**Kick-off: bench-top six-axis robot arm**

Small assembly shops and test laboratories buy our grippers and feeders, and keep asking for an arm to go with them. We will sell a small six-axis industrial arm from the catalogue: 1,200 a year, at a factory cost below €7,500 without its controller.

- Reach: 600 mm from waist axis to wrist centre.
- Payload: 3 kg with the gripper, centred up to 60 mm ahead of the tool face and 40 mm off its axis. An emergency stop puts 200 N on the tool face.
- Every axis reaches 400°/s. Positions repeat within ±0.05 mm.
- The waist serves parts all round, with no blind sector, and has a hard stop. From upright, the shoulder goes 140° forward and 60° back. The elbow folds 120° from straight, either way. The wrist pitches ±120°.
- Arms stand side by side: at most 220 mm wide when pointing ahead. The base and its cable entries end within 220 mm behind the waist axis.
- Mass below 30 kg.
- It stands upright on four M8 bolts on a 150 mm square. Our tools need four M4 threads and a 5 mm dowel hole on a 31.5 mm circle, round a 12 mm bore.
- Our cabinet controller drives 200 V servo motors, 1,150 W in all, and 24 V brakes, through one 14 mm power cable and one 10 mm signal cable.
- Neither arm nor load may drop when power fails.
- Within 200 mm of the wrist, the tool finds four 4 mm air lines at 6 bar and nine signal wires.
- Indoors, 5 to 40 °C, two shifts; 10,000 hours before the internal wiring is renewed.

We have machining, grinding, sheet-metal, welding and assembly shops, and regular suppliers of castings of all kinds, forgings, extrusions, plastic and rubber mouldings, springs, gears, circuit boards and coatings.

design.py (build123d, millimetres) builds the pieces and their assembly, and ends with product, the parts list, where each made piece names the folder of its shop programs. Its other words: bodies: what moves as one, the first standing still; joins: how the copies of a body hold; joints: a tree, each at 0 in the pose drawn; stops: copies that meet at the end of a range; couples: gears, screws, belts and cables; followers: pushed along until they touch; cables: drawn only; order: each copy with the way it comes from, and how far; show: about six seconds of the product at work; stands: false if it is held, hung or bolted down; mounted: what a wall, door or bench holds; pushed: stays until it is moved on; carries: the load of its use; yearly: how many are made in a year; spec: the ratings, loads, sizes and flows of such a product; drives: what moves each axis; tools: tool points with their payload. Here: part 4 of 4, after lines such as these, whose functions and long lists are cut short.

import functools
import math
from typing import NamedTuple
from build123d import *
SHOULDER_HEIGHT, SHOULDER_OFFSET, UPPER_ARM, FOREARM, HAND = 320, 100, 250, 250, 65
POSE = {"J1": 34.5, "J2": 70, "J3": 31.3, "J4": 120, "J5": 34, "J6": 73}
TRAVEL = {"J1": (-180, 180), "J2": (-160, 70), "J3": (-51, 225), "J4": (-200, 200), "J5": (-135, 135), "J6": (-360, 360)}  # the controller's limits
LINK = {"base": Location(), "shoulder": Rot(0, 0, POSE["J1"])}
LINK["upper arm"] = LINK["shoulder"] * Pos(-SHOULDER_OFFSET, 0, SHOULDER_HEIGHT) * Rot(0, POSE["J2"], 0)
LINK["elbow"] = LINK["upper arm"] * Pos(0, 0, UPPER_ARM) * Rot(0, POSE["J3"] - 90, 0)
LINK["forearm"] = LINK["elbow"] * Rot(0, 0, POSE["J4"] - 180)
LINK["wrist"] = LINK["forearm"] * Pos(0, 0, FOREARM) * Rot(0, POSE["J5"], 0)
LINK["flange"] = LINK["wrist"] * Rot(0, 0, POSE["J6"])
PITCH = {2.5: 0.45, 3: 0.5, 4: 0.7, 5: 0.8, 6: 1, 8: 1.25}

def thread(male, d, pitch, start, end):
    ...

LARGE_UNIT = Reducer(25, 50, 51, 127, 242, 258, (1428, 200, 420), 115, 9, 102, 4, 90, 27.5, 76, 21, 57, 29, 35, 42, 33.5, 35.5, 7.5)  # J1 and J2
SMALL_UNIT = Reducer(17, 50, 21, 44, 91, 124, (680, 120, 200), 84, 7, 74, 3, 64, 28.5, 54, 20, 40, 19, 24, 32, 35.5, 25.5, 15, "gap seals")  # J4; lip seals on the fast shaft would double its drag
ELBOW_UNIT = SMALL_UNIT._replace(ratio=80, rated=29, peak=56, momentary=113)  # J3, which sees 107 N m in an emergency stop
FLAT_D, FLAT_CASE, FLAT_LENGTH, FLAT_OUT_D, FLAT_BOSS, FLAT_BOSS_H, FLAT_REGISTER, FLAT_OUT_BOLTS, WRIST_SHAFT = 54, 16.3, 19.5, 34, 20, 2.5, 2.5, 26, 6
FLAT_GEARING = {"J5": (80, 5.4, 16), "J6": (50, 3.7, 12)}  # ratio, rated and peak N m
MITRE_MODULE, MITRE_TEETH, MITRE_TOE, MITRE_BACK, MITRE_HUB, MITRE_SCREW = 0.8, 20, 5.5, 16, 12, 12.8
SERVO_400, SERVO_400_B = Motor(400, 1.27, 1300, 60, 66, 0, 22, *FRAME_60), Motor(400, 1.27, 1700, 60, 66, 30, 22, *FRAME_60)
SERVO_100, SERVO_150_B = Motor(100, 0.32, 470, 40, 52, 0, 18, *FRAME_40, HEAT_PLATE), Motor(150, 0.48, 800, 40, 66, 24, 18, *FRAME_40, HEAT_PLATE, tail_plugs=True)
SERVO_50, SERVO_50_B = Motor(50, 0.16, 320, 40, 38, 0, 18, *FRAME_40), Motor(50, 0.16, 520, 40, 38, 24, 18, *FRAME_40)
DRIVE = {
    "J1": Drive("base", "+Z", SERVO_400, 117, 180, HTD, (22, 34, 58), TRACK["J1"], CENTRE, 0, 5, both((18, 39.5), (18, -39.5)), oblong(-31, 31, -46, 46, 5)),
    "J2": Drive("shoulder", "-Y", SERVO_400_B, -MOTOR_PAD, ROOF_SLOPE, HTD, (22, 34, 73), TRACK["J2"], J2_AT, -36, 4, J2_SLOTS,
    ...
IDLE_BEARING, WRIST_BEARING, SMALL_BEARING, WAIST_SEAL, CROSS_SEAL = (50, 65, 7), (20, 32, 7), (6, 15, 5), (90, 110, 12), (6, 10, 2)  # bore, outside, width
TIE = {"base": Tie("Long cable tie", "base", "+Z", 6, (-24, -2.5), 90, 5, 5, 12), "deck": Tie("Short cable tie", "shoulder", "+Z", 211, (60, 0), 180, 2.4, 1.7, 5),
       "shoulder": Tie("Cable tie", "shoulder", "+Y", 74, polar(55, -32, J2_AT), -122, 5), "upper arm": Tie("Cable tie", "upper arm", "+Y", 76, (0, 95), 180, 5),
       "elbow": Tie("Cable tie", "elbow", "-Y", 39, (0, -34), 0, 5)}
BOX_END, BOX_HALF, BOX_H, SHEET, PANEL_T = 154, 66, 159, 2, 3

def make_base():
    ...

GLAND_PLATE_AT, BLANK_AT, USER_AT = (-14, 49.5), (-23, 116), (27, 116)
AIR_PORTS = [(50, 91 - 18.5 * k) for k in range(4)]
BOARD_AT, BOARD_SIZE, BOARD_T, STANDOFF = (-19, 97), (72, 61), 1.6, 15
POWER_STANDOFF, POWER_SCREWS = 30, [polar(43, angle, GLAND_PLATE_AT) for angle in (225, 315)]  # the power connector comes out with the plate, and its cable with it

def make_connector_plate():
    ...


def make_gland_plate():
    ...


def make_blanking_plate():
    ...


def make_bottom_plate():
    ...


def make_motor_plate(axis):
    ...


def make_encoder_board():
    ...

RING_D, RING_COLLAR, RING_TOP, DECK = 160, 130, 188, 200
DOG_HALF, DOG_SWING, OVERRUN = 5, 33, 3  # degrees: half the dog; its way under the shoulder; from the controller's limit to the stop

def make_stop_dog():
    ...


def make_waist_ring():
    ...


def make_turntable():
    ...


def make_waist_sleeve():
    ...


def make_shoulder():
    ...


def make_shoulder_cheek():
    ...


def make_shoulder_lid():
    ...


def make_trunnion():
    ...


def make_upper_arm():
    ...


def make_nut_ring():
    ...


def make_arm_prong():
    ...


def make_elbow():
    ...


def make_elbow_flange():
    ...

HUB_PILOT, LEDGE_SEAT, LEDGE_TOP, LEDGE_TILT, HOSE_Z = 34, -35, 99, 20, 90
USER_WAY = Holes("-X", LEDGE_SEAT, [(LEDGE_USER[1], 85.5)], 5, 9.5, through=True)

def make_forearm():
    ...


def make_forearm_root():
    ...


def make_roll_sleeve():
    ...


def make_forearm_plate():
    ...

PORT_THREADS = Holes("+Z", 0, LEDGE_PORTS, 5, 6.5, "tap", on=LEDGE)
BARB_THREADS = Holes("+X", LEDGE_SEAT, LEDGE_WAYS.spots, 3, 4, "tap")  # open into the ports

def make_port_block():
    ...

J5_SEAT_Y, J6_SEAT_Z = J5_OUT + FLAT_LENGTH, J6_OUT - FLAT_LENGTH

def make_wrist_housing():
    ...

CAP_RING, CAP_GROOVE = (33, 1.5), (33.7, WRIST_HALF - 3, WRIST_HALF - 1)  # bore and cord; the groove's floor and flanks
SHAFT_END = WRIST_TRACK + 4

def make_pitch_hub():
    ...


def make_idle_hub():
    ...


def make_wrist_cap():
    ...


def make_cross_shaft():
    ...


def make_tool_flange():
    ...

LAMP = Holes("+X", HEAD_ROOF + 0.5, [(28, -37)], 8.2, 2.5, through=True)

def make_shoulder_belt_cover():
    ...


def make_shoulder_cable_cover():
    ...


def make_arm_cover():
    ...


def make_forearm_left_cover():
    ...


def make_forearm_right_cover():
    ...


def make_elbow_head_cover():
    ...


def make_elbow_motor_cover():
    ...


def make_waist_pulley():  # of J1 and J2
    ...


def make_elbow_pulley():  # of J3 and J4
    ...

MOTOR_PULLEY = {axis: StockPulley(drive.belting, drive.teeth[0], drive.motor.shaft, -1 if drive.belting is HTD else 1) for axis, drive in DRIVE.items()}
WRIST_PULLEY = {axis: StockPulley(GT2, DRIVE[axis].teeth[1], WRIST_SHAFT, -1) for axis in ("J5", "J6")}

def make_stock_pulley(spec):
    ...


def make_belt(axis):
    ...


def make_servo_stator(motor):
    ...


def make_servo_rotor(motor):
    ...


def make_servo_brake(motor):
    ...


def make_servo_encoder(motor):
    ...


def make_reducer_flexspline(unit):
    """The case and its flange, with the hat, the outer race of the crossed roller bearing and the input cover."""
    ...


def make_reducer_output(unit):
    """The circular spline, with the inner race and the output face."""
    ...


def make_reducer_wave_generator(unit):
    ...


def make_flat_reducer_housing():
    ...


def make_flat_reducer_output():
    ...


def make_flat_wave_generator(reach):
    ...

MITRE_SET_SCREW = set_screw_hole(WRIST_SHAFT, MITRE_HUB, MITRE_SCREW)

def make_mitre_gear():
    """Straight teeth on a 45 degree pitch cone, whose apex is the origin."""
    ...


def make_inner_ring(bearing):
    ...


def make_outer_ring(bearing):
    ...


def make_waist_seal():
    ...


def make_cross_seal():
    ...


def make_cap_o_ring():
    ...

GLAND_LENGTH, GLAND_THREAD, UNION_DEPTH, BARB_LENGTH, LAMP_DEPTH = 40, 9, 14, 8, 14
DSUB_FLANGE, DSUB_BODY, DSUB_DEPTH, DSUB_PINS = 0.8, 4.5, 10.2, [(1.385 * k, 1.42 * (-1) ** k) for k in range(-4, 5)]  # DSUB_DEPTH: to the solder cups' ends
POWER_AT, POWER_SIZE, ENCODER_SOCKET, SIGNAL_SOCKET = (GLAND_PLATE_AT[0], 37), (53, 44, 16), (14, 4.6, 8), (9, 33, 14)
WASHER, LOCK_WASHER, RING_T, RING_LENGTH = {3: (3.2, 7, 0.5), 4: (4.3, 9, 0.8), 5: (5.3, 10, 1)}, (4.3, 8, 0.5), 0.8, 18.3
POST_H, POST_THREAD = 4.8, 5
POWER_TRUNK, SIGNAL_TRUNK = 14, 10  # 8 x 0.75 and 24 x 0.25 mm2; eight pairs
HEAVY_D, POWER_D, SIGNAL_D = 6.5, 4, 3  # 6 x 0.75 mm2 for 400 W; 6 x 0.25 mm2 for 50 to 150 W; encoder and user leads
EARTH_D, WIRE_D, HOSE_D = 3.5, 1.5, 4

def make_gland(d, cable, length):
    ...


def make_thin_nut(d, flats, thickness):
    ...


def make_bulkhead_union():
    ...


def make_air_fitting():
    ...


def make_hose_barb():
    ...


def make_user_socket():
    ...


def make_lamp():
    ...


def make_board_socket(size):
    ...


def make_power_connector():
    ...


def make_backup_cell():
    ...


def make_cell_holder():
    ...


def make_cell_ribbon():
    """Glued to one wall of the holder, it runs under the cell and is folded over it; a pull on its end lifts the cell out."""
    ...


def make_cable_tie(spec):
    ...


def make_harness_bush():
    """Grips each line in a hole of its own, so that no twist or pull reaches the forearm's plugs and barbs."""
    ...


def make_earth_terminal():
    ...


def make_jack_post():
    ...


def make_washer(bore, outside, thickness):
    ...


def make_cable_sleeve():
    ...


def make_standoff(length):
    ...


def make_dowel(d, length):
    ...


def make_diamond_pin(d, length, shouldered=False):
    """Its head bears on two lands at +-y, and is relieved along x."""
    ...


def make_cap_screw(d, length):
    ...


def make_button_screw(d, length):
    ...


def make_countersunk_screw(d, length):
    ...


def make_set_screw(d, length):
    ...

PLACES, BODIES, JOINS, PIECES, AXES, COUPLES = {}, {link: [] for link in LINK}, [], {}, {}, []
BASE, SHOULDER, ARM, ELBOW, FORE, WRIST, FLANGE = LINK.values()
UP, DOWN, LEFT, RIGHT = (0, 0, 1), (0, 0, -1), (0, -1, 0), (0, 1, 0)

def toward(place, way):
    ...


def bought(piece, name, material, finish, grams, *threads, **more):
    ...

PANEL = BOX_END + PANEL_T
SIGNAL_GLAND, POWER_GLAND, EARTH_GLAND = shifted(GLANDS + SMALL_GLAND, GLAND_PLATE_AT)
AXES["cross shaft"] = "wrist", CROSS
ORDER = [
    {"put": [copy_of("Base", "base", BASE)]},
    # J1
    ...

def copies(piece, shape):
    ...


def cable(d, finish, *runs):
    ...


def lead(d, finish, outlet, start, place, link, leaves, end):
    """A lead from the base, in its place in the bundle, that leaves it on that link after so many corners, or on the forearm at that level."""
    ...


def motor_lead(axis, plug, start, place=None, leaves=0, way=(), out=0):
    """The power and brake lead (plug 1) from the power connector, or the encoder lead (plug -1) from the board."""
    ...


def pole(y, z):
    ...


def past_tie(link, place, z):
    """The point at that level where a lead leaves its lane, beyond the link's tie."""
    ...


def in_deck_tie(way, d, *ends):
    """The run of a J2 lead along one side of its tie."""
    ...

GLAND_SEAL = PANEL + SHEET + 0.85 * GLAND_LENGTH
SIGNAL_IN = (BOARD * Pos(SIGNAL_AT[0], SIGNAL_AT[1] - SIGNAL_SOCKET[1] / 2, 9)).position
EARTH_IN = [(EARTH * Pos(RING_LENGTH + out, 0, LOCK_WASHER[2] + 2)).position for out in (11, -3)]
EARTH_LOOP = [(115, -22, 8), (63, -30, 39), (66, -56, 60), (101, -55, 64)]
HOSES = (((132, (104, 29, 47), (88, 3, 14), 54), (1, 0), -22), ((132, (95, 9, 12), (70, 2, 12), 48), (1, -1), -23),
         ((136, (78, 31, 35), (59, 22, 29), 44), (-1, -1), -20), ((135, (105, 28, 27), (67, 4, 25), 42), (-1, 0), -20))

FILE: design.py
CABLES = [
    cable(POWER_TRUNK, "black rubber", ("base", [(x, *POWER_GLAND) for x in (GLAND_SEAL, BOX_END - POWER_STANDOFF)])),
    cable(SIGNAL_TRUNK, "black rubber", ("base", [(GLAND_SEAL, *SIGNAL_GLAND), (SIGNAL_IN.X, *SIGNAL_GLAND), SIGNAL_IN])),
    cable(EARTH_D, "#9ab520 plastic", ("base", [(PANEL + 24, *EARTH_GLAND), (148, *EARTH_GLAND), *EARTH_LOOP, *EARTH_IN])),
    motor_lead("J1", 1, (76, (-16, -38, 33), (-49, -41, 43), (-59, -41, 68), (-37, -34, 90), 35)),
    motor_lead("J1", -1, (110, (22, -47, 97), (-35, -50, 104), (-48, -50, 83), (-29, -39, 58), 36)),
    motor_lead("J2", 1, (84, 53), (0, -2.3), 2, [(31, -21, 224), *in_deck_tie(1, HEAVY_D, -29, 20), (49, 32, 252)], 21),
    motor_lead("J2", -1, (122, (110, -4, 89), (104, 32, 28), 51), (1.3, -2.2), 1, [(5.5, -9, 212), *in_deck_tie(-1, SIGNAL_D, -13, 13), (38, 42, 257)], 8),
    motor_lead("J3", 1, (83, (52, -19, 14), 35), (2, 1), 9, [past_tie("upper arm", (2, 1), 112)], 9),
    motor_lead("J3", -1, (125, (93, -38, 78), (63, -32, 50), 34), (-2, 1), 9, [past_tie("upper arm", (-2, 1), 108)], 9),
    motor_lead("J4", 1, (104, (72, -12, 10), 42), (2, -1), 2, [past_tie("elbow", (2, -1), -50)], 11),
    motor_lead("J4", -1, (124, (87, -26, 34), (65, -19, 15), 35), (2, 0), 2, [past_tie("elbow", (2, 0), -70)], 14),
    motor_lead("J5", 1, (85, (42, -14, 16), 34), (1, 1), 83, [(-12, -5, 99), (-18, -28, 109)], 12),
    motor_lead("J5", -1, (125, (82, -34, 54), (65, -26, 40), 34), (0, 1), 83, [(-22, 13, 102), (-20, -8, 99)], 8),
    motor_lead("J6", 1, (104, (43, -9, 18), 36), (0, 0), 81, [(-10, 1, 101), (-23, 5, 119)], 22),
    motor_lead("J6", -1, (125, (90, -33, 73), (67, -32, 49), 34), (-1, 1), 84, [(-14, 13, 102), (-29, 13, 139)], 10),
    *[lead(WIRE_D, finish, pole(across, 26), (97, 34), (-2, 0.2 * way), "elbow", 2,
           [past_tie("elbow", (-2, 0.2 * way), -43), *[(x, LAMP.spots[0][0] + 2 * way, LAMP.spots[0][1]) for x in (38, LAMP.level - LAMP_DEPTH)]])
      for way, finish, across in ((-1, "red plastic", -8), (1, "black plastic", -10))],
    lead(SIGNAL_D, "grey rubber", Vector(PANEL - DSUB_DEPTH, *USER_AT), (140, (105, 13, 46), (99, -3, 26), 41), (0, -1), "forearm", 89.5,
         [(x, *USER_WAY.spots[0]) for x in (-23, LEDGE_SEAT - 4.5)]),
    *[lead(HOSE_D, "blue plastic", Vector(BOX_END - UNION_DEPTH, *port), start, place, "forearm", HOSE_Z, [(x, *barb) for x in (bend, LEDGE_SEAT + BARB_LENGTH)])
      for port, barb, (start, place, bend) in zip(AIR_PORTS, BARB_THREADS.spots, HOSES)],
]

# ---------------------------------------------------------------- materials and bought fittings
WHITE, GREEN, BLUE = "#e4e4e2", "#a3bbad", "#6a8fa3"
# The A356 castings come from the foundry in the T6 temper, which the material's name leaves out
for material, finish, names in (
        ("aluminium A356", WHITE + " paint", ("Base", "Shoulder", "Shoulder cheek", "Upper arm", "Arm prong", "Elbow", "Elbow flange")),
        ("aluminium A356", BLUE + " paint", ("Forearm", "Forearm plate")),
        ("aluminium A356", GREEN + " paint", ("Wrist housing",)),
        ("aluminium 6061-T6", GREEN + " paint", ("Waist ring",)),
        ("aluminium 6061-T6", BLUE + " paint", ("Pitch hub", "Idle hub", "Port block")),
        ("aluminium 6061-T6", "aluminium", ("Waist pulley", "Elbow pulley", "Forearm root", "Wrist cap", "Waist sleeve", "Roll sleeve")),
        ("aluminium 5052-H32", WHITE + " paint", ("Shoulder lid",)),
        ("steel DC01", GREEN + " paint", ("Connector plate", "Gland plate", "Blanking plate")),
        ("steel DC01", "zinc steel", ("Bottom plate",)),
        ("mild steel S235", "zinc steel", ("Nut ring", "J1 motor plate", "J2 motor plate", "J5 motor plate", "J6 motor plate")),
        ("aluminium 5052-H32", "aluminium", ("J3 motor plate", "J4 motor plate")),
        ("steel C45", "blackened steel", ("Turntable", "Trunnion", "Cross shaft", "Stop dog")),
        ("stainless steel 303", "stainless steel", ("Tool flange",)),
        ("PC-ABS V0", WHITE + " plastic", ("Shoulder belt cover", "Shoulder cable cover", "Arm cover", "Elbow head cover", "Elbow motor cover")),
        ("PC-ABS V0", BLUE + " plastic", ("Forearm left cover", "Forearm right cover")),
        ("FR4", "green plastic", ("Encoder board",))):
    PIECES.update({name: {"folder": name.lower().replace(" ", "_"), "material": material, "finish": finish} for name in names})
for ring, grams in (("inner", 1.2), ("outer", 2.7)):
    PIECES[f"Wrist bearing {ring} ring"] = {"bought": "BEARING 6804"}
    bought(f"Small bearing {ring} ring", "sealed ball bearing 696-2RS, 6 x 15 x 5", "bearing steel", "ground steel", grams)
    bought(f"Idle bearing {ring} ring", "sealed ball bearing 6810, 50 x 65 x 7, C3 clearance", "bearing steel", "ground steel", 26)
for piece, name, material, finish, grams, d, pitch, long, nut in (
        ("Cable gland", "cable gland M25 x 1.5, long dome, nylon", "pa6", "black plastic", 22, 25, 1.5, GLAND_THREAD, 5),
        ("Signal gland", "cable gland M25 x 1.5 with reducing seal, long dome, nylon", "pa6", "black plastic", 23, 25, 1.5, GLAND_THREAD, 0),
        ("Earth gland", "cable gland M12 x 1.5, long dome, nylon", "pa6", "black plastic", 4, 12, 1.5, GLAND_THREAD, 4),
        ("Bulkhead union", "push-in bulkhead union M12 x 1, 4 mm tube, 10 bar", "brass", "nickel", 14, 12, 1, UNION_DEPTH, 4)):
    bought(piece, name, material, finish, grams, thread(True, d, pitch, (0, 0, 0), (0, 0, -long)))
    if nut:
        bought(piece + " nut", f"thin locknut M{d} x {pitch}", material, finish, grams / 8, thread(False, d, pitch, (0, 0, 0), (0, 0, nut)))
bought("Lamp", "LED pilot lamp 24 V 0.3 W, M8 x 0.75, panel mounting", "pa6", "black plastic", 5, thread(True, 8, 0.75, (0, 0, 0), (0, 0, -LAMP_DEPTH)))
bought("Lamp nut", "thin locknut M8 x 0.75", "brass", "nickel", 3, thread(False, 8, 0.75, (0, 0, 0), (0, 0, 4)))
bought("Air fitting", "miniature push-in air fitting M5 with inner hexagon, 4 mm tube, 10 bar", "brass", "nickel", 3.5, thread(True, 5, PITCH[5], (0, 0, 0), (0, 0, -4)))
bought("Hose barb", "barb fitting M3 with gasket, 4 mm tube, 10 bar", "brass", "brass", 0.7, thread(True, 3, PITCH[3], (0, 0, 0), (0, 0, -3)))
bought("User socket", "D-sub socket, 9 pole, solder cups, 30 V 1 A", "steel and PBT", "nickel", 7)
bought("Power connector", "keyed power connector, 40 pole, 250 V 10 A", "pa6", "black plastic", 25)
bought("Encoder socket", "JST PH connector, 6 pole, 2 A", "pa6", "white plastic", 0.6)
bought("Signal socket", "keyed box connector, 2 x 10 pole, 2.54 mm, 3 A", "pbt", "black plastic", 4)
bought("Backup cell", "primary lithium cell ER14250, 3.6 V 1200 mAh", "steel", "nickel", 10)
bought("Cell holder", "board holder with spring contacts for a 1/2 AA cell", "pa6", "black plastic", 3.5)
bought("Earth terminal", "crimp ring terminal M4, blue, 1.5-2.5 mm2", "copper, tinned", "tin", 0.8)
bought("Lock washer", "serrated lock washer DIN 6798 A 4.3", "spring steel", "zinc steel", 0.1)
bought("Jack post", "D-sub jack post M3", "brass", "nickel", 0.8, thread(True, 3, PITCH[3], (0, 0, 0), (0, 0, -POST_THREAD)), thread(False, 3, PITCH[3], (0, 0, POST_H), (0, 0, 1.3)))
bought("Harness bush", "slit multi-hole rubber cable insert for a 22 mm seat, nine holes", "rubber", "black rubber", 1.5)
bought("Cell ribbon", "battery pull ribbon, woven polyester, 8 wide", "polyester", "red cloth", 0.1, flexible=True)
bought("Cable sleeve", "rubber grommet sleeve for 3 mm cable", "rubber", "black rubber", 0.3)
bought("Waist seal", "rotary shaft seal 90 x 110 x 12, type A, NBR", "rubber NBR", "black rubber", 55)
bought("Cross shaft seal", "rotary shaft seal 6 x 10 x 2, single lip without spring, NBR", "rubber NBR", "black rubber", 0.2)
PIECES["Cap O-ring"] = {"bought": "ORING {}x{}".format(*CAP_RING)}
bought("Mitre gear", f"mitre gear, module {MITRE_MODULE}, {MITRE_TEETH} teeth, bore {WRIST_SHAFT}, hardened", "hardened steel", "blackened steel", 7, *MITRE_SET_SCREW.threads())
for piece, long in (("Standoff", STANDOFF), ("Long standoff", POWER_STANDOFF)):
    bought(piece, f"hexagon standoff M3 x {long}, female both ends, 5.5 across flats", "brass", "nickel", long / 6, thread(False, 3, PITCH[3], (0, 0, 0), (0, 0, long)))

if __name__ == "__main__":
    assembly = Compound(children=[
        *copies("Base", make_base()),  # Base
        *copies("Waist ring", make_waist_ring()),  # Waist ring
        *copies("Waist pulley", make_waist_pulley()),  # Waist pulley
        *copies("Waist sleeve", make_waist_sleeve()),  # Waist sleeve
        *copies("Turntable", make_turntable()),  # Turntable
        *copies("J1 motor plate", make_motor_plate("J1")),  # J1 motor plate
        *copies("Stop dog", make_stop_dog()),  # Stop dog
        *copies("Shoulder", make_shoulder()),  # Shoulder
        *copies("J2 motor plate", make_motor_plate("J2")),  # J2 motor plate
        *copies("Shoulder lid", make_shoulder_lid()),  # Shoulder lid
        *copies("Upper arm", make_upper_arm()),  # Upper arm
        *copies("Shoulder cheek", make_shoulder_cheek()),  # Shoulder cheek
        *copies("Trunnion", make_trunnion()),  # Trunnion
        *copies("Elbow pulley", make_elbow_pulley()),  # Elbow pulley
        *copies("J3 motor plate", make_motor_plate("J3")),  # J3 motor plate
        *copies("Elbow", make_elbow()),  # Elbow
        *copies("J4 motor plate", make_motor_plate("J4")),  # J4 motor plate
        *copies("Elbow motor cover", make_elbow_motor_cover()),  # Elbow motor cover
        *copies("Nut ring", make_nut_ring()),  # Nut ring
        *copies("Elbow flange", make_elbow_flange()),  # Elbow flange
        *copies("Arm prong", make_arm_prong()),  # Arm prong
        *copies("Forearm root", make_forearm_root()),  # Forearm root
        *copies("Roll sleeve", make_roll_sleeve()),  # Roll sleeve
        *copies("Forearm", make_forearm()),  # Forearm
        *copies("J6 motor plate", make_motor_plate("J6")),  # J6 motor plate
        *copies("J5 motor plate", make_motor_plate("J5")),  # J5 motor plate
        *copies("Wrist housing", make_wrist_housing()),  # Wrist housing
        *copies("Tool flange", make_tool_flange()),  # Tool flange
        *copies("Cross shaft", make_cross_shaft()),  # Cross shaft
        *copies("Wrist cap", make_wrist_cap()),  # Wrist cap
        *copies("Idle hub", make_idle_hub()),  # Idle hub
        *copies("Pitch hub", make_pitch_hub()),  # Pitch hub
        *copies("Forearm plate", make_forearm_plate()),  # Forearm plate
        *copies("Port block", make_port_block()),  # Port block
        *copies("Bottom plate", make_bottom_plate()),  # Bottom plate
        *copies("Connector plate", make_connector_plate()),  # Connector plate
        *copies("Encoder board", make_encoder_board()),  # Encoder board
        *copies("Gland plate", make_gland_plate()),  # Gland plate
        *copies("Blanking plate", make_blanking_plate()),  # Blanking plate
        *copies("Shoulder belt cover", make_shoulder_belt_cover()),  # Shoulder belt cover
        *copies("Shoulder cable cover", make_shoulder_cable_cover()),  # Shoulder cable cover
        *copies("Arm cover", make_arm_cover()),  # Arm cover
        *copies("Forearm left cover", make_forearm_left_cover()),  # Forearm left cover
        *copies("Forearm right cover", make_forearm_right_cover()),  # Forearm right cover
        *copies("Elbow head cover", make_elbow_head_cover()),  # Elbow head cover
        *copies("Reducer 25-50 flexspline housing", make_reducer_flexspline(LARGE_UNIT)),  # Reducer 25-50 flexspline housing
        *copies("Reducer 25-50 wave generator", make_reducer_wave_generator(LARGE_UNIT)),  # Reducer 25-50 wave generator
        *copies("Reducer 25-50 output", make_reducer_output(LARGE_UNIT)),  # Reducer 25-50 output
        *copies("Waist seal", make_waist_seal()),  # Waist seal
        *copies("400 W servo stator", make_servo_stator(SERVO_400)),  # 400 W servo stator
        *copies("400 W servo rotor", make_servo_rotor(SERVO_400)),  # 400 W servo rotor
        *copies("400 W servo encoder", make_servo_encoder(SERVO_400)),  # 400 W servo encoder
        *copies("Pulley 22T bore 14", make_stock_pulley(MOTOR_PULLEY["J1"])),  # Pulley 22T bore 14
        *copies("J1 belt", make_belt("J1")),  # J1 belt
        *copies("400 W braked servo stator", make_servo_stator(SERVO_400_B)),  # 400 W braked servo stator
        *copies("400 W braked servo rotor", make_servo_rotor(SERVO_400_B)),  # 400 W braked servo rotor
        *copies("400 W braked servo encoder", make_servo_encoder(SERVO_400_B)),  # 400 W braked servo encoder
        *copies("400 W braked servo brake", make_servo_brake(SERVO_400_B)),  # 400 W braked servo brake
        *copies("J2 belt", make_belt("J2")),  # J2 belt
        *copies("Idle bearing inner ring", make_inner_ring(IDLE_BEARING)),  # Idle bearing inner ring
        *copies("Idle bearing outer ring", make_outer_ring(IDLE_BEARING)),  # Idle bearing outer ring
        *copies("Reducer 17-50 flexspline housing", make_reducer_flexspline(SMALL_UNIT)),  # Reducer 17-50 flexspline housing
        *copies("Reducer 17-80 flexspline housing", make_reducer_flexspline(ELBOW_UNIT)),  # Reducer 17-80 flexspline housing
        *copies("Reducer 17-50 wave generator", make_reducer_wave_generator(SMALL_UNIT)),  # Reducer 17-50 wave generator
        *copies("Reducer 17-80 wave generator", make_reducer_wave_generator(ELBOW_UNIT)),  # Reducer 17-80 wave generator
        *copies("Reducer 17-50 output", make_reducer_output(SMALL_UNIT)),  # Reducer 17-50 output
        *copies("Reducer 17-80 output", make_reducer_output(ELBOW_UNIT)),  # Reducer 17-80 output
        *copies("150 W braked servo stator", make_servo_stator(SERVO_150_B)),  # 150 W braked servo stator
        *copies("150 W braked servo rotor", make_servo_rotor(SERVO_150_B)),  # 150 W braked servo rotor
        *copies("150 W braked servo encoder", make_servo_encoder(SERVO_150_B)),  # 150 W braked servo encoder
        *copies("150 W braked servo brake", make_servo_brake(SERVO_150_B)),  # 150 W braked servo brake
        *copies("Pulley 27T bore 8", make_stock_pulley(MOTOR_PULLEY["J3"])),  # Pulley 27T bore 8
        *copies("J3 belt", make_belt("J3")),  # J3 belt
        *copies("Short cable tie", make_cable_tie(TIE["deck"])),  # Short cable tie
        *copies("100 W servo stator", make_servo_stator(SERVO_100)),  # 100 W servo stator
        *copies("100 W servo rotor", make_servo_rotor(SERVO_100)),  # 100 W servo rotor
        *copies("100 W servo encoder", make_servo_encoder(SERVO_100)),  # 100 W servo encoder
        *copies("50 W servo stator", make_servo_stator(SERVO_50)),  # 50 W servo stator
        *copies("50 W servo rotor", make_servo_rotor(SERVO_50)),  # 50 W servo rotor
        *copies("50 W servo encoder", make_servo_encoder(SERVO_50)),  # 50 W servo encoder
        *copies("Pulley 22T bore 8", make_stock_pulley(MOTOR_PULLEY["J4"])),  # Pulley 22T bore 8
        *copies("J4 belt", make_belt("J4")),  # J4 belt
        *copies("Harness bush", make_harness_bush()),  # Harness bush
        *copies("Pulley 30T bore 8", make_stock_pulley(MOTOR_PULLEY["J5"])),  # Pulley 30T bore 8
        *copies("50 W braked servo stator", make_servo_stator(SERVO_50_B)),  # 50 W braked servo stator
        *copies("50 W braked servo rotor", make_servo_rotor(SERVO_50_B)),  # 50 W braked servo rotor
        *copies("50 W braked servo encoder", make_servo_encoder(SERVO_50_B)),  # 50 W braked servo encoder
        *copies("50 W braked servo brake", make_servo_brake(SERVO_50_B)),  # 50 W braked servo brake
        *copies("Small bearing inner ring", make_inner_ring(SMALL_BEARING)),  # Small bearing inner ring
        *copies("Small bearing outer ring", make_outer_ring(SMALL_BEARING)),  # Small bearing outer ring
        *copies("J6 circular spline", make_flat_reducer_housing()),  # J6 circular spline
        *copies("J6 wave generator", make_flat_wave_generator(J6_SEAT_Z - MITRE_TOE)),  # J6 wave generator
        *copies("J6 flexspline output", make_flat_reducer_output()),  # J6 flexspline output
        *copies("J5 circular spline", make_flat_reducer_housing()),  # J5 circular spline
        *copies("J5 wave generator", make_flat_wave_generator(SHAFT_END - J5_SEAT_Y)),  # J5 wave generator
        *copies("J5 flexspline output", make_flat_reducer_output()),  # J5 flexspline output
        *copies("Cross shaft seal", make_cross_seal()),  # Cross shaft seal
        *copies("Cap O-ring", make_cap_o_ring()),  # Cap O-ring
        *copies("Mitre gear", make_mitre_gear()),  # Mitre gear
        *copies("Wrist bearing inner ring", make_inner_ring(WRIST_BEARING)),  # Wrist bearing inner ring
        *copies("Wrist bearing outer ring", make_outer_ring(WRIST_BEARING)),  # Wrist bearing outer ring
        *copies("Pulley 24T bore 6", make_stock_pulley(WRIST_PULLEY["J5"])),  # Pulley 24T bore 6
        *copies("Pulley 28T bore 6", make_stock_pulley(WRIST_PULLEY["J6"])),  # Pulley 28T bore 6
        *copies("J5 belt", make_belt("J5")),  # J5 belt
        *copies("J6 belt", make_belt("J6")),  # J6 belt
        *copies("Air fitting", make_air_fitting()),  # Air fitting
        *copies("Hose barb", make_hose_barb()),  # Hose barb
        *copies("Cable sleeve", make_cable_sleeve()),  # Cable sleeve
        *copies("User socket", make_user_socket()),  # User socket
        *copies("Jack post", make_jack_post()),  # Jack post
        *copies("Long cable tie", make_cable_tie(TIE["base"])),  # Long cable tie
        *copies("Cable tie", make_cable_tie(TIE["shoulder"])),  # Cable tie
        *copies("Power connector", make_power_connector()),  # Power connector
        *copies("Lock washer", make_washer(*LOCK_WASHER)),  # Lock washer
        *copies("Earth terminal", make_earth_terminal()),  # Earth terminal
        *copies("Standoff", make_standoff(STANDOFF)),  # Standoff
        *copies("Long standoff", make_standoff(POWER_STANDOFF)),  # Long standoff
        *copies("Encoder socket", make_board_socket(ENCODER_SOCKET)),  # Encoder socket
        *copies("Signal socket", make_board_socket(SIGNAL_SOCKET)),  # Signal socket
        *copies("Cell holder", make_cell_holder()),  # Cell holder
        *copies("Cell ribbon", make_cell_ribbon()),  # Cell ribbon
        *copies("Backup cell", make_backup_cell()),  # Backup cell
        *copies("Cable gland", make_gland(25, POWER_TRUNK, GLAND_LENGTH)),  # Cable gland
        *copies("Signal gland", make_gland(25, SIGNAL_TRUNK, GLAND_LENGTH)),  # Signal gland
        *copies("Cable gland nut", make_thin_nut(25, 30, 5)),  # Cable gland nut

        *copies("Earth gland", make_gland(12, EARTH_D, 26)),  # Earth gland
        *copies("Earth gland nut", make_thin_nut(12, 15, 4)),  # Earth gland nut
        *copies("Bulkhead union", make_bulkhead_union()),  # Bulkhead union
        *copies("Bulkhead union nut", make_thin_nut(12, 14, 4)),  # Bulkhead union nut
        *copies("Lamp", make_lamp()),  # Lamp
        *copies("Lamp nut", make_thin_nut(8, 13, 4)),  # Lamp nut
        *copies("Button screw M3x5", make_button_screw(3, 5)),  # Button screw M3x5
        *copies("Button screw M3x6", make_button_screw(3, 6)),  # Button screw M3x6
        *copies("Button screw M3x8", make_button_screw(3, 8)),  # Button screw M3x8
        *copies("Button screw M3x12", make_button_screw(3, 12)),  # Button screw M3x12
        *copies("Button screw M4x10", make_button_screw(4, 10)),  # Button screw M4x10
        *copies("Cap screw M2.5x6", make_cap_screw(2.5, 6)),  # Cap screw M2.5x6
        *copies("Cap screw M2.5x8", make_cap_screw(2.5, 8)),  # Cap screw M2.5x8
        *copies("Cap screw M3x5", make_cap_screw(3, 5)),  # Cap screw M3x5
        *copies("Cap screw M3x8", make_cap_screw(3, 8)),  # Cap screw M3x8
        *copies("Cap screw M3x10", make_cap_screw(3, 10)),  # Cap screw M3x10
        *copies("Cap screw M3x12", make_cap_screw(3, 12)),  # Cap screw M3x12
        *copies("Cap screw M3x30", make_cap_screw(3, 30)),  # Cap screw M3x30
        *copies("Cap screw M4x6", make_cap_screw(4, 6)),  # Cap screw M4x6
        *copies("Cap screw M4x8", make_cap_screw(4, 8)),  # Cap screw M4x8
        *copies("Cap screw M4x10", make_cap_screw(4, 10)),  # Cap screw M4x10
        *copies("Cap screw M4x12", make_cap_screw(4, 12)),  # Cap screw M4x12
        *copies("Cap screw M4x16", make_cap_screw(4, 16)),  # Cap screw M4x16
        *copies("Cap screw M5x14", make_cap_screw(5, 14)),  # Cap screw M5x14
        *copies("Cap screw M5x16", make_cap_screw(5, 16)),  # Cap screw M5x16
        *copies("Cap screw M6x16", make_cap_screw(6, 16)),  # Cap screw M6x16
        *copies("Cap screw M6x20", make_cap_screw(6, 20)),  # Cap screw M6x20
        *copies("Countersunk screw M3x8", make_countersunk_screw(3, 8)),  # Countersunk screw M3x8
        *copies("Diamond pin 3x8", make_diamond_pin(3, 8)),  # Diamond pin 3x8
        *copies("Diamond pin 3x10", make_diamond_pin(3, 10, shouldered=True)),  # Diamond pin 3x10
        *copies("Diamond pin 4x8", make_diamond_pin(4, 8)),  # Diamond pin 4x8
        *copies("Diamond pin 4x12", make_diamond_pin(4, 12, shouldered=True)),  # Diamond pin 4x12
        *copies("Dowel 2x6", make_dowel(2, 6)),  # Dowel 2x6
        *copies("Dowel 3x10", make_dowel(3, 10)),  # Dowel 3x10
        *copies("Dowel 4x12", make_dowel(4, 12)),  # Dowel 4x12
        *copies("Dowel 6x20", make_dowel(6, 20)),  # Dowel 6x20
        *copies("Set screw M3x3", make_set_screw(3, 3)),  # Set screw M3x3
        *copies("Set screw M3x5", make_set_screw(3, 5)),  # Set screw M3x5
        *copies("Set screw M4x5", make_set_screw(4, 5)),  # Set screw M4x5
        *copies("Set screw M5x6", make_set_screw(5, 6)),  # Set screw M5x6
        *copies("Washer M3", make_washer(*WASHER[3])),  # Washer M3
        *copies("Washer M4", make_washer(*WASHER[4])),  # Washer M4
        *copies("Washer M5", make_washer(*WASHER[5])),  # Washer M5
    ])

JOINT_AXIS = {"J1": UP, "J2": RIGHT, "J3": RIGHT, "J4": UP, "J5": RIGHT, "J6": UP}
# Rated and peak torque are the lesser of the reducer's and of the motor's through the gearing at 70%, but J3's rated torque and both of J4's are set lower; then degrees a second.
# The size 17 unit with gap seals drags 0.12 N m. Through a belt at 97% and teeth at 90%, J3's motor then keeps up 26 N m and J4's 12.6; their rated loads take 93% and 69% of the motors' own torque.
# Belts and reducers give 78.8, 78.8, 84, 64.9, 64 and 46.7 to 1, so no motor passes 6000 rpm, J6's not with J5's share either.
RATING = {"J1": (LARGE_UNIT.rated, LARGE_UNIT.peak, 450), "J2": (LARGE_UNIT.rated, LARGE_UNIT.peak, 450), "J3": (24, ELBOW_UNIT.peak, 428),
          "J4": (7, 21, 553), "J5": (*FLAT_GEARING["J5"][1:], 553), "J6": (*FLAT_GEARING["J6"][1:], 720)}


def move(seconds, *angles):
    return {"move": {axis: angle - POSE[axis] for axis, angle in zip(POSE, angles)}, "seconds": seconds}


product = {
    "name": "Six-axis industrial robot arm, 600 mm reach, 3 kg",
    "yearly": 1200,
    "pieces": PIECES,
    "bodies": BODIES,
    "joins": JOINS,
    "joints": [*[{"name": axis, "type": "hinge", "on": on, "moves": link, "at": list(LINK[link].position), "axis": toward(LINK[link], JOINT_AXIS[axis]), "range": [end - POSE[axis] for end in TRAVEL[axis]]}
                 for axis, on, link in zip(POSE, LINK, list(LINK)[1:])],
               *[{"name": body, "type": "hinge", "on": on, "moves": body, "at": list(place.position), "axis": toward(place, UP)} for body, (on, place) in AXES.items()],
               {"name": "stop dog", "type": "hinge", "on": "shoulder", "moves": "stop dog", "at": [0, 0, DECK], "axis": UP, "range": [-DOG_SWING, DOG_SWING]}],
    "followers": [{"joint": "stop dog", "between": ["Stop dog-1", "Waist ring-1"], "pushed": True}],
    "stops": [{"joint": "stop dog", "at": way * DOG_SWING, "between": ["Stop dog-1", "Shoulder-1"]} for way in (-1, 1)],
    "couples": [*COUPLES[:-1], {"follows": "cross shaft", "drive": "J6 input", "ratio": -1, "between": ["Mitre gear-2", "Mitre gear-1"]}, COUPLES[-1]],
    "drives": [{"joint": axis, "by": [BODIES[f"{axis} rotor"][0].replace("rotor", part) for part in ("stator", "rotor")], "rated": rated, "peak": peak, "speed": speed,
                "brake": bool(DRIVE[axis].motor.brake), **({"with": "J5"} if axis == "J6" else {})} for axis, (rated, peak, speed) in RATING.items()],
    "tools": [{"on": "Tool flange-1", "at": list((FLANGE * Pos(0, 0, HAND)).position), "payload_kg": 3}],
    # The controller, in its own cabinet, holds the six servo amplifiers, the supplies with their fuses, and the stop circuit.
    # Motor rails, 3 x 200 V and earth, one amplifier each: J1 and J2 2.8 A (8.4 peak) on 0.75 mm2; J3 1.3 A (3.9), J4 0.9 A (2.7), J5 and J6 0.6 A (1.8) on 0.25 mm2.
    #   Power cable, first gland, power connector, then an orange lead to each motor's plug; its earth core bonds the link through the motor's case.
    # Protective earth: the green-yellow lead from the small gland to its own screw in the base; the plates bear on unpainted seats.
    # Brake rail, 24 V 1 A, one relay output each: a pair in the orange leads of J2, J3 and J5. The lamp's red and black wires take 24 V 15 mA while the motors are on.
    # Encoder rail, 5 V 0.6 A, and six serial pairs to the amplifiers: signal cable, second gland, encoder board, then a green lead to each encoder's plug.
    #   Their screens meet on the board, and reach earth through two of its standoffs and the connector plate.
    #   One pair of the signal cable carries the rail and one senses it, so that the supply holds 5 V at the board.
    # Backup rail, 3.4 V 0.1 mA for 12,000 hours: the cell on the encoder board, through a resistor, a diode and the green leads.
    # User wiring, 9 cores, 30 V 1 A: a grey lead from the rear socket to the forearm's. Four blue hoses carry air at 6 bar to the port block.
    # The stop button, on two channels, brakes all axes at peak torque (category 1 of IEC 60204-1): J1, stretched and loaded to 3.2 kg m2, stands within 45 degrees and 0.2 s.
    #   After 0.3 s it opens the amplifiers' contactor and the brake rail: the spring brakes close, and normally closed relays short every motor through its braking resistors.
    "cables": CABLES,
    "order": ORDER,
    "show": [move(1.4, 50, -25, -15, 0, -50, 0), move(0.6, 50, -50, -18, 0, -22, 0), move(0.6, 50, -25, -15, 0, -50, 0), move(1, 0, -5, 15, -90, 60, 180),
             move(1, -130, -25, -15, 0, -50, -90), move(0.6, -130, -50, -18, 0, -22, -90), move(1.6, *POSE.values())],
    "stands": False,
    "mounted": ["Base-1"],
    "carries": [{"on": ["Tool flange-1"], "newtons": 30}],
    "spec": {"grams": 27000, "volts": 200, "watts": sum(drive.motor.watts for drive in DRIVE.values()),
             "mates": [["Tool flange-1", "PCD 31.5"], ["Base-1", "holes 150"]],
             "loads": [*[{"joint": axis, "newton_metres": peak} for axis, (_, peak, _) in RATING.items()], {"in": "Port block-1", "bar": 6},
                       *[{"on": "Tool flange-1", "newtons": 200, "way": way} for way in (DOWN, toward(WRIST, RIGHT))]],  # the payload in an emergency stop
             "flows": [{"of": "air", "bar": 6, "in": list((FORE * inlet).position), "out": list((FORE * outlet).position), "bore": 1.5}
                       for inlet, outlet in zip(BARB_THREADS.places(BARB_LENGTH - 1), PORT_THREADS.places(8))]},
}
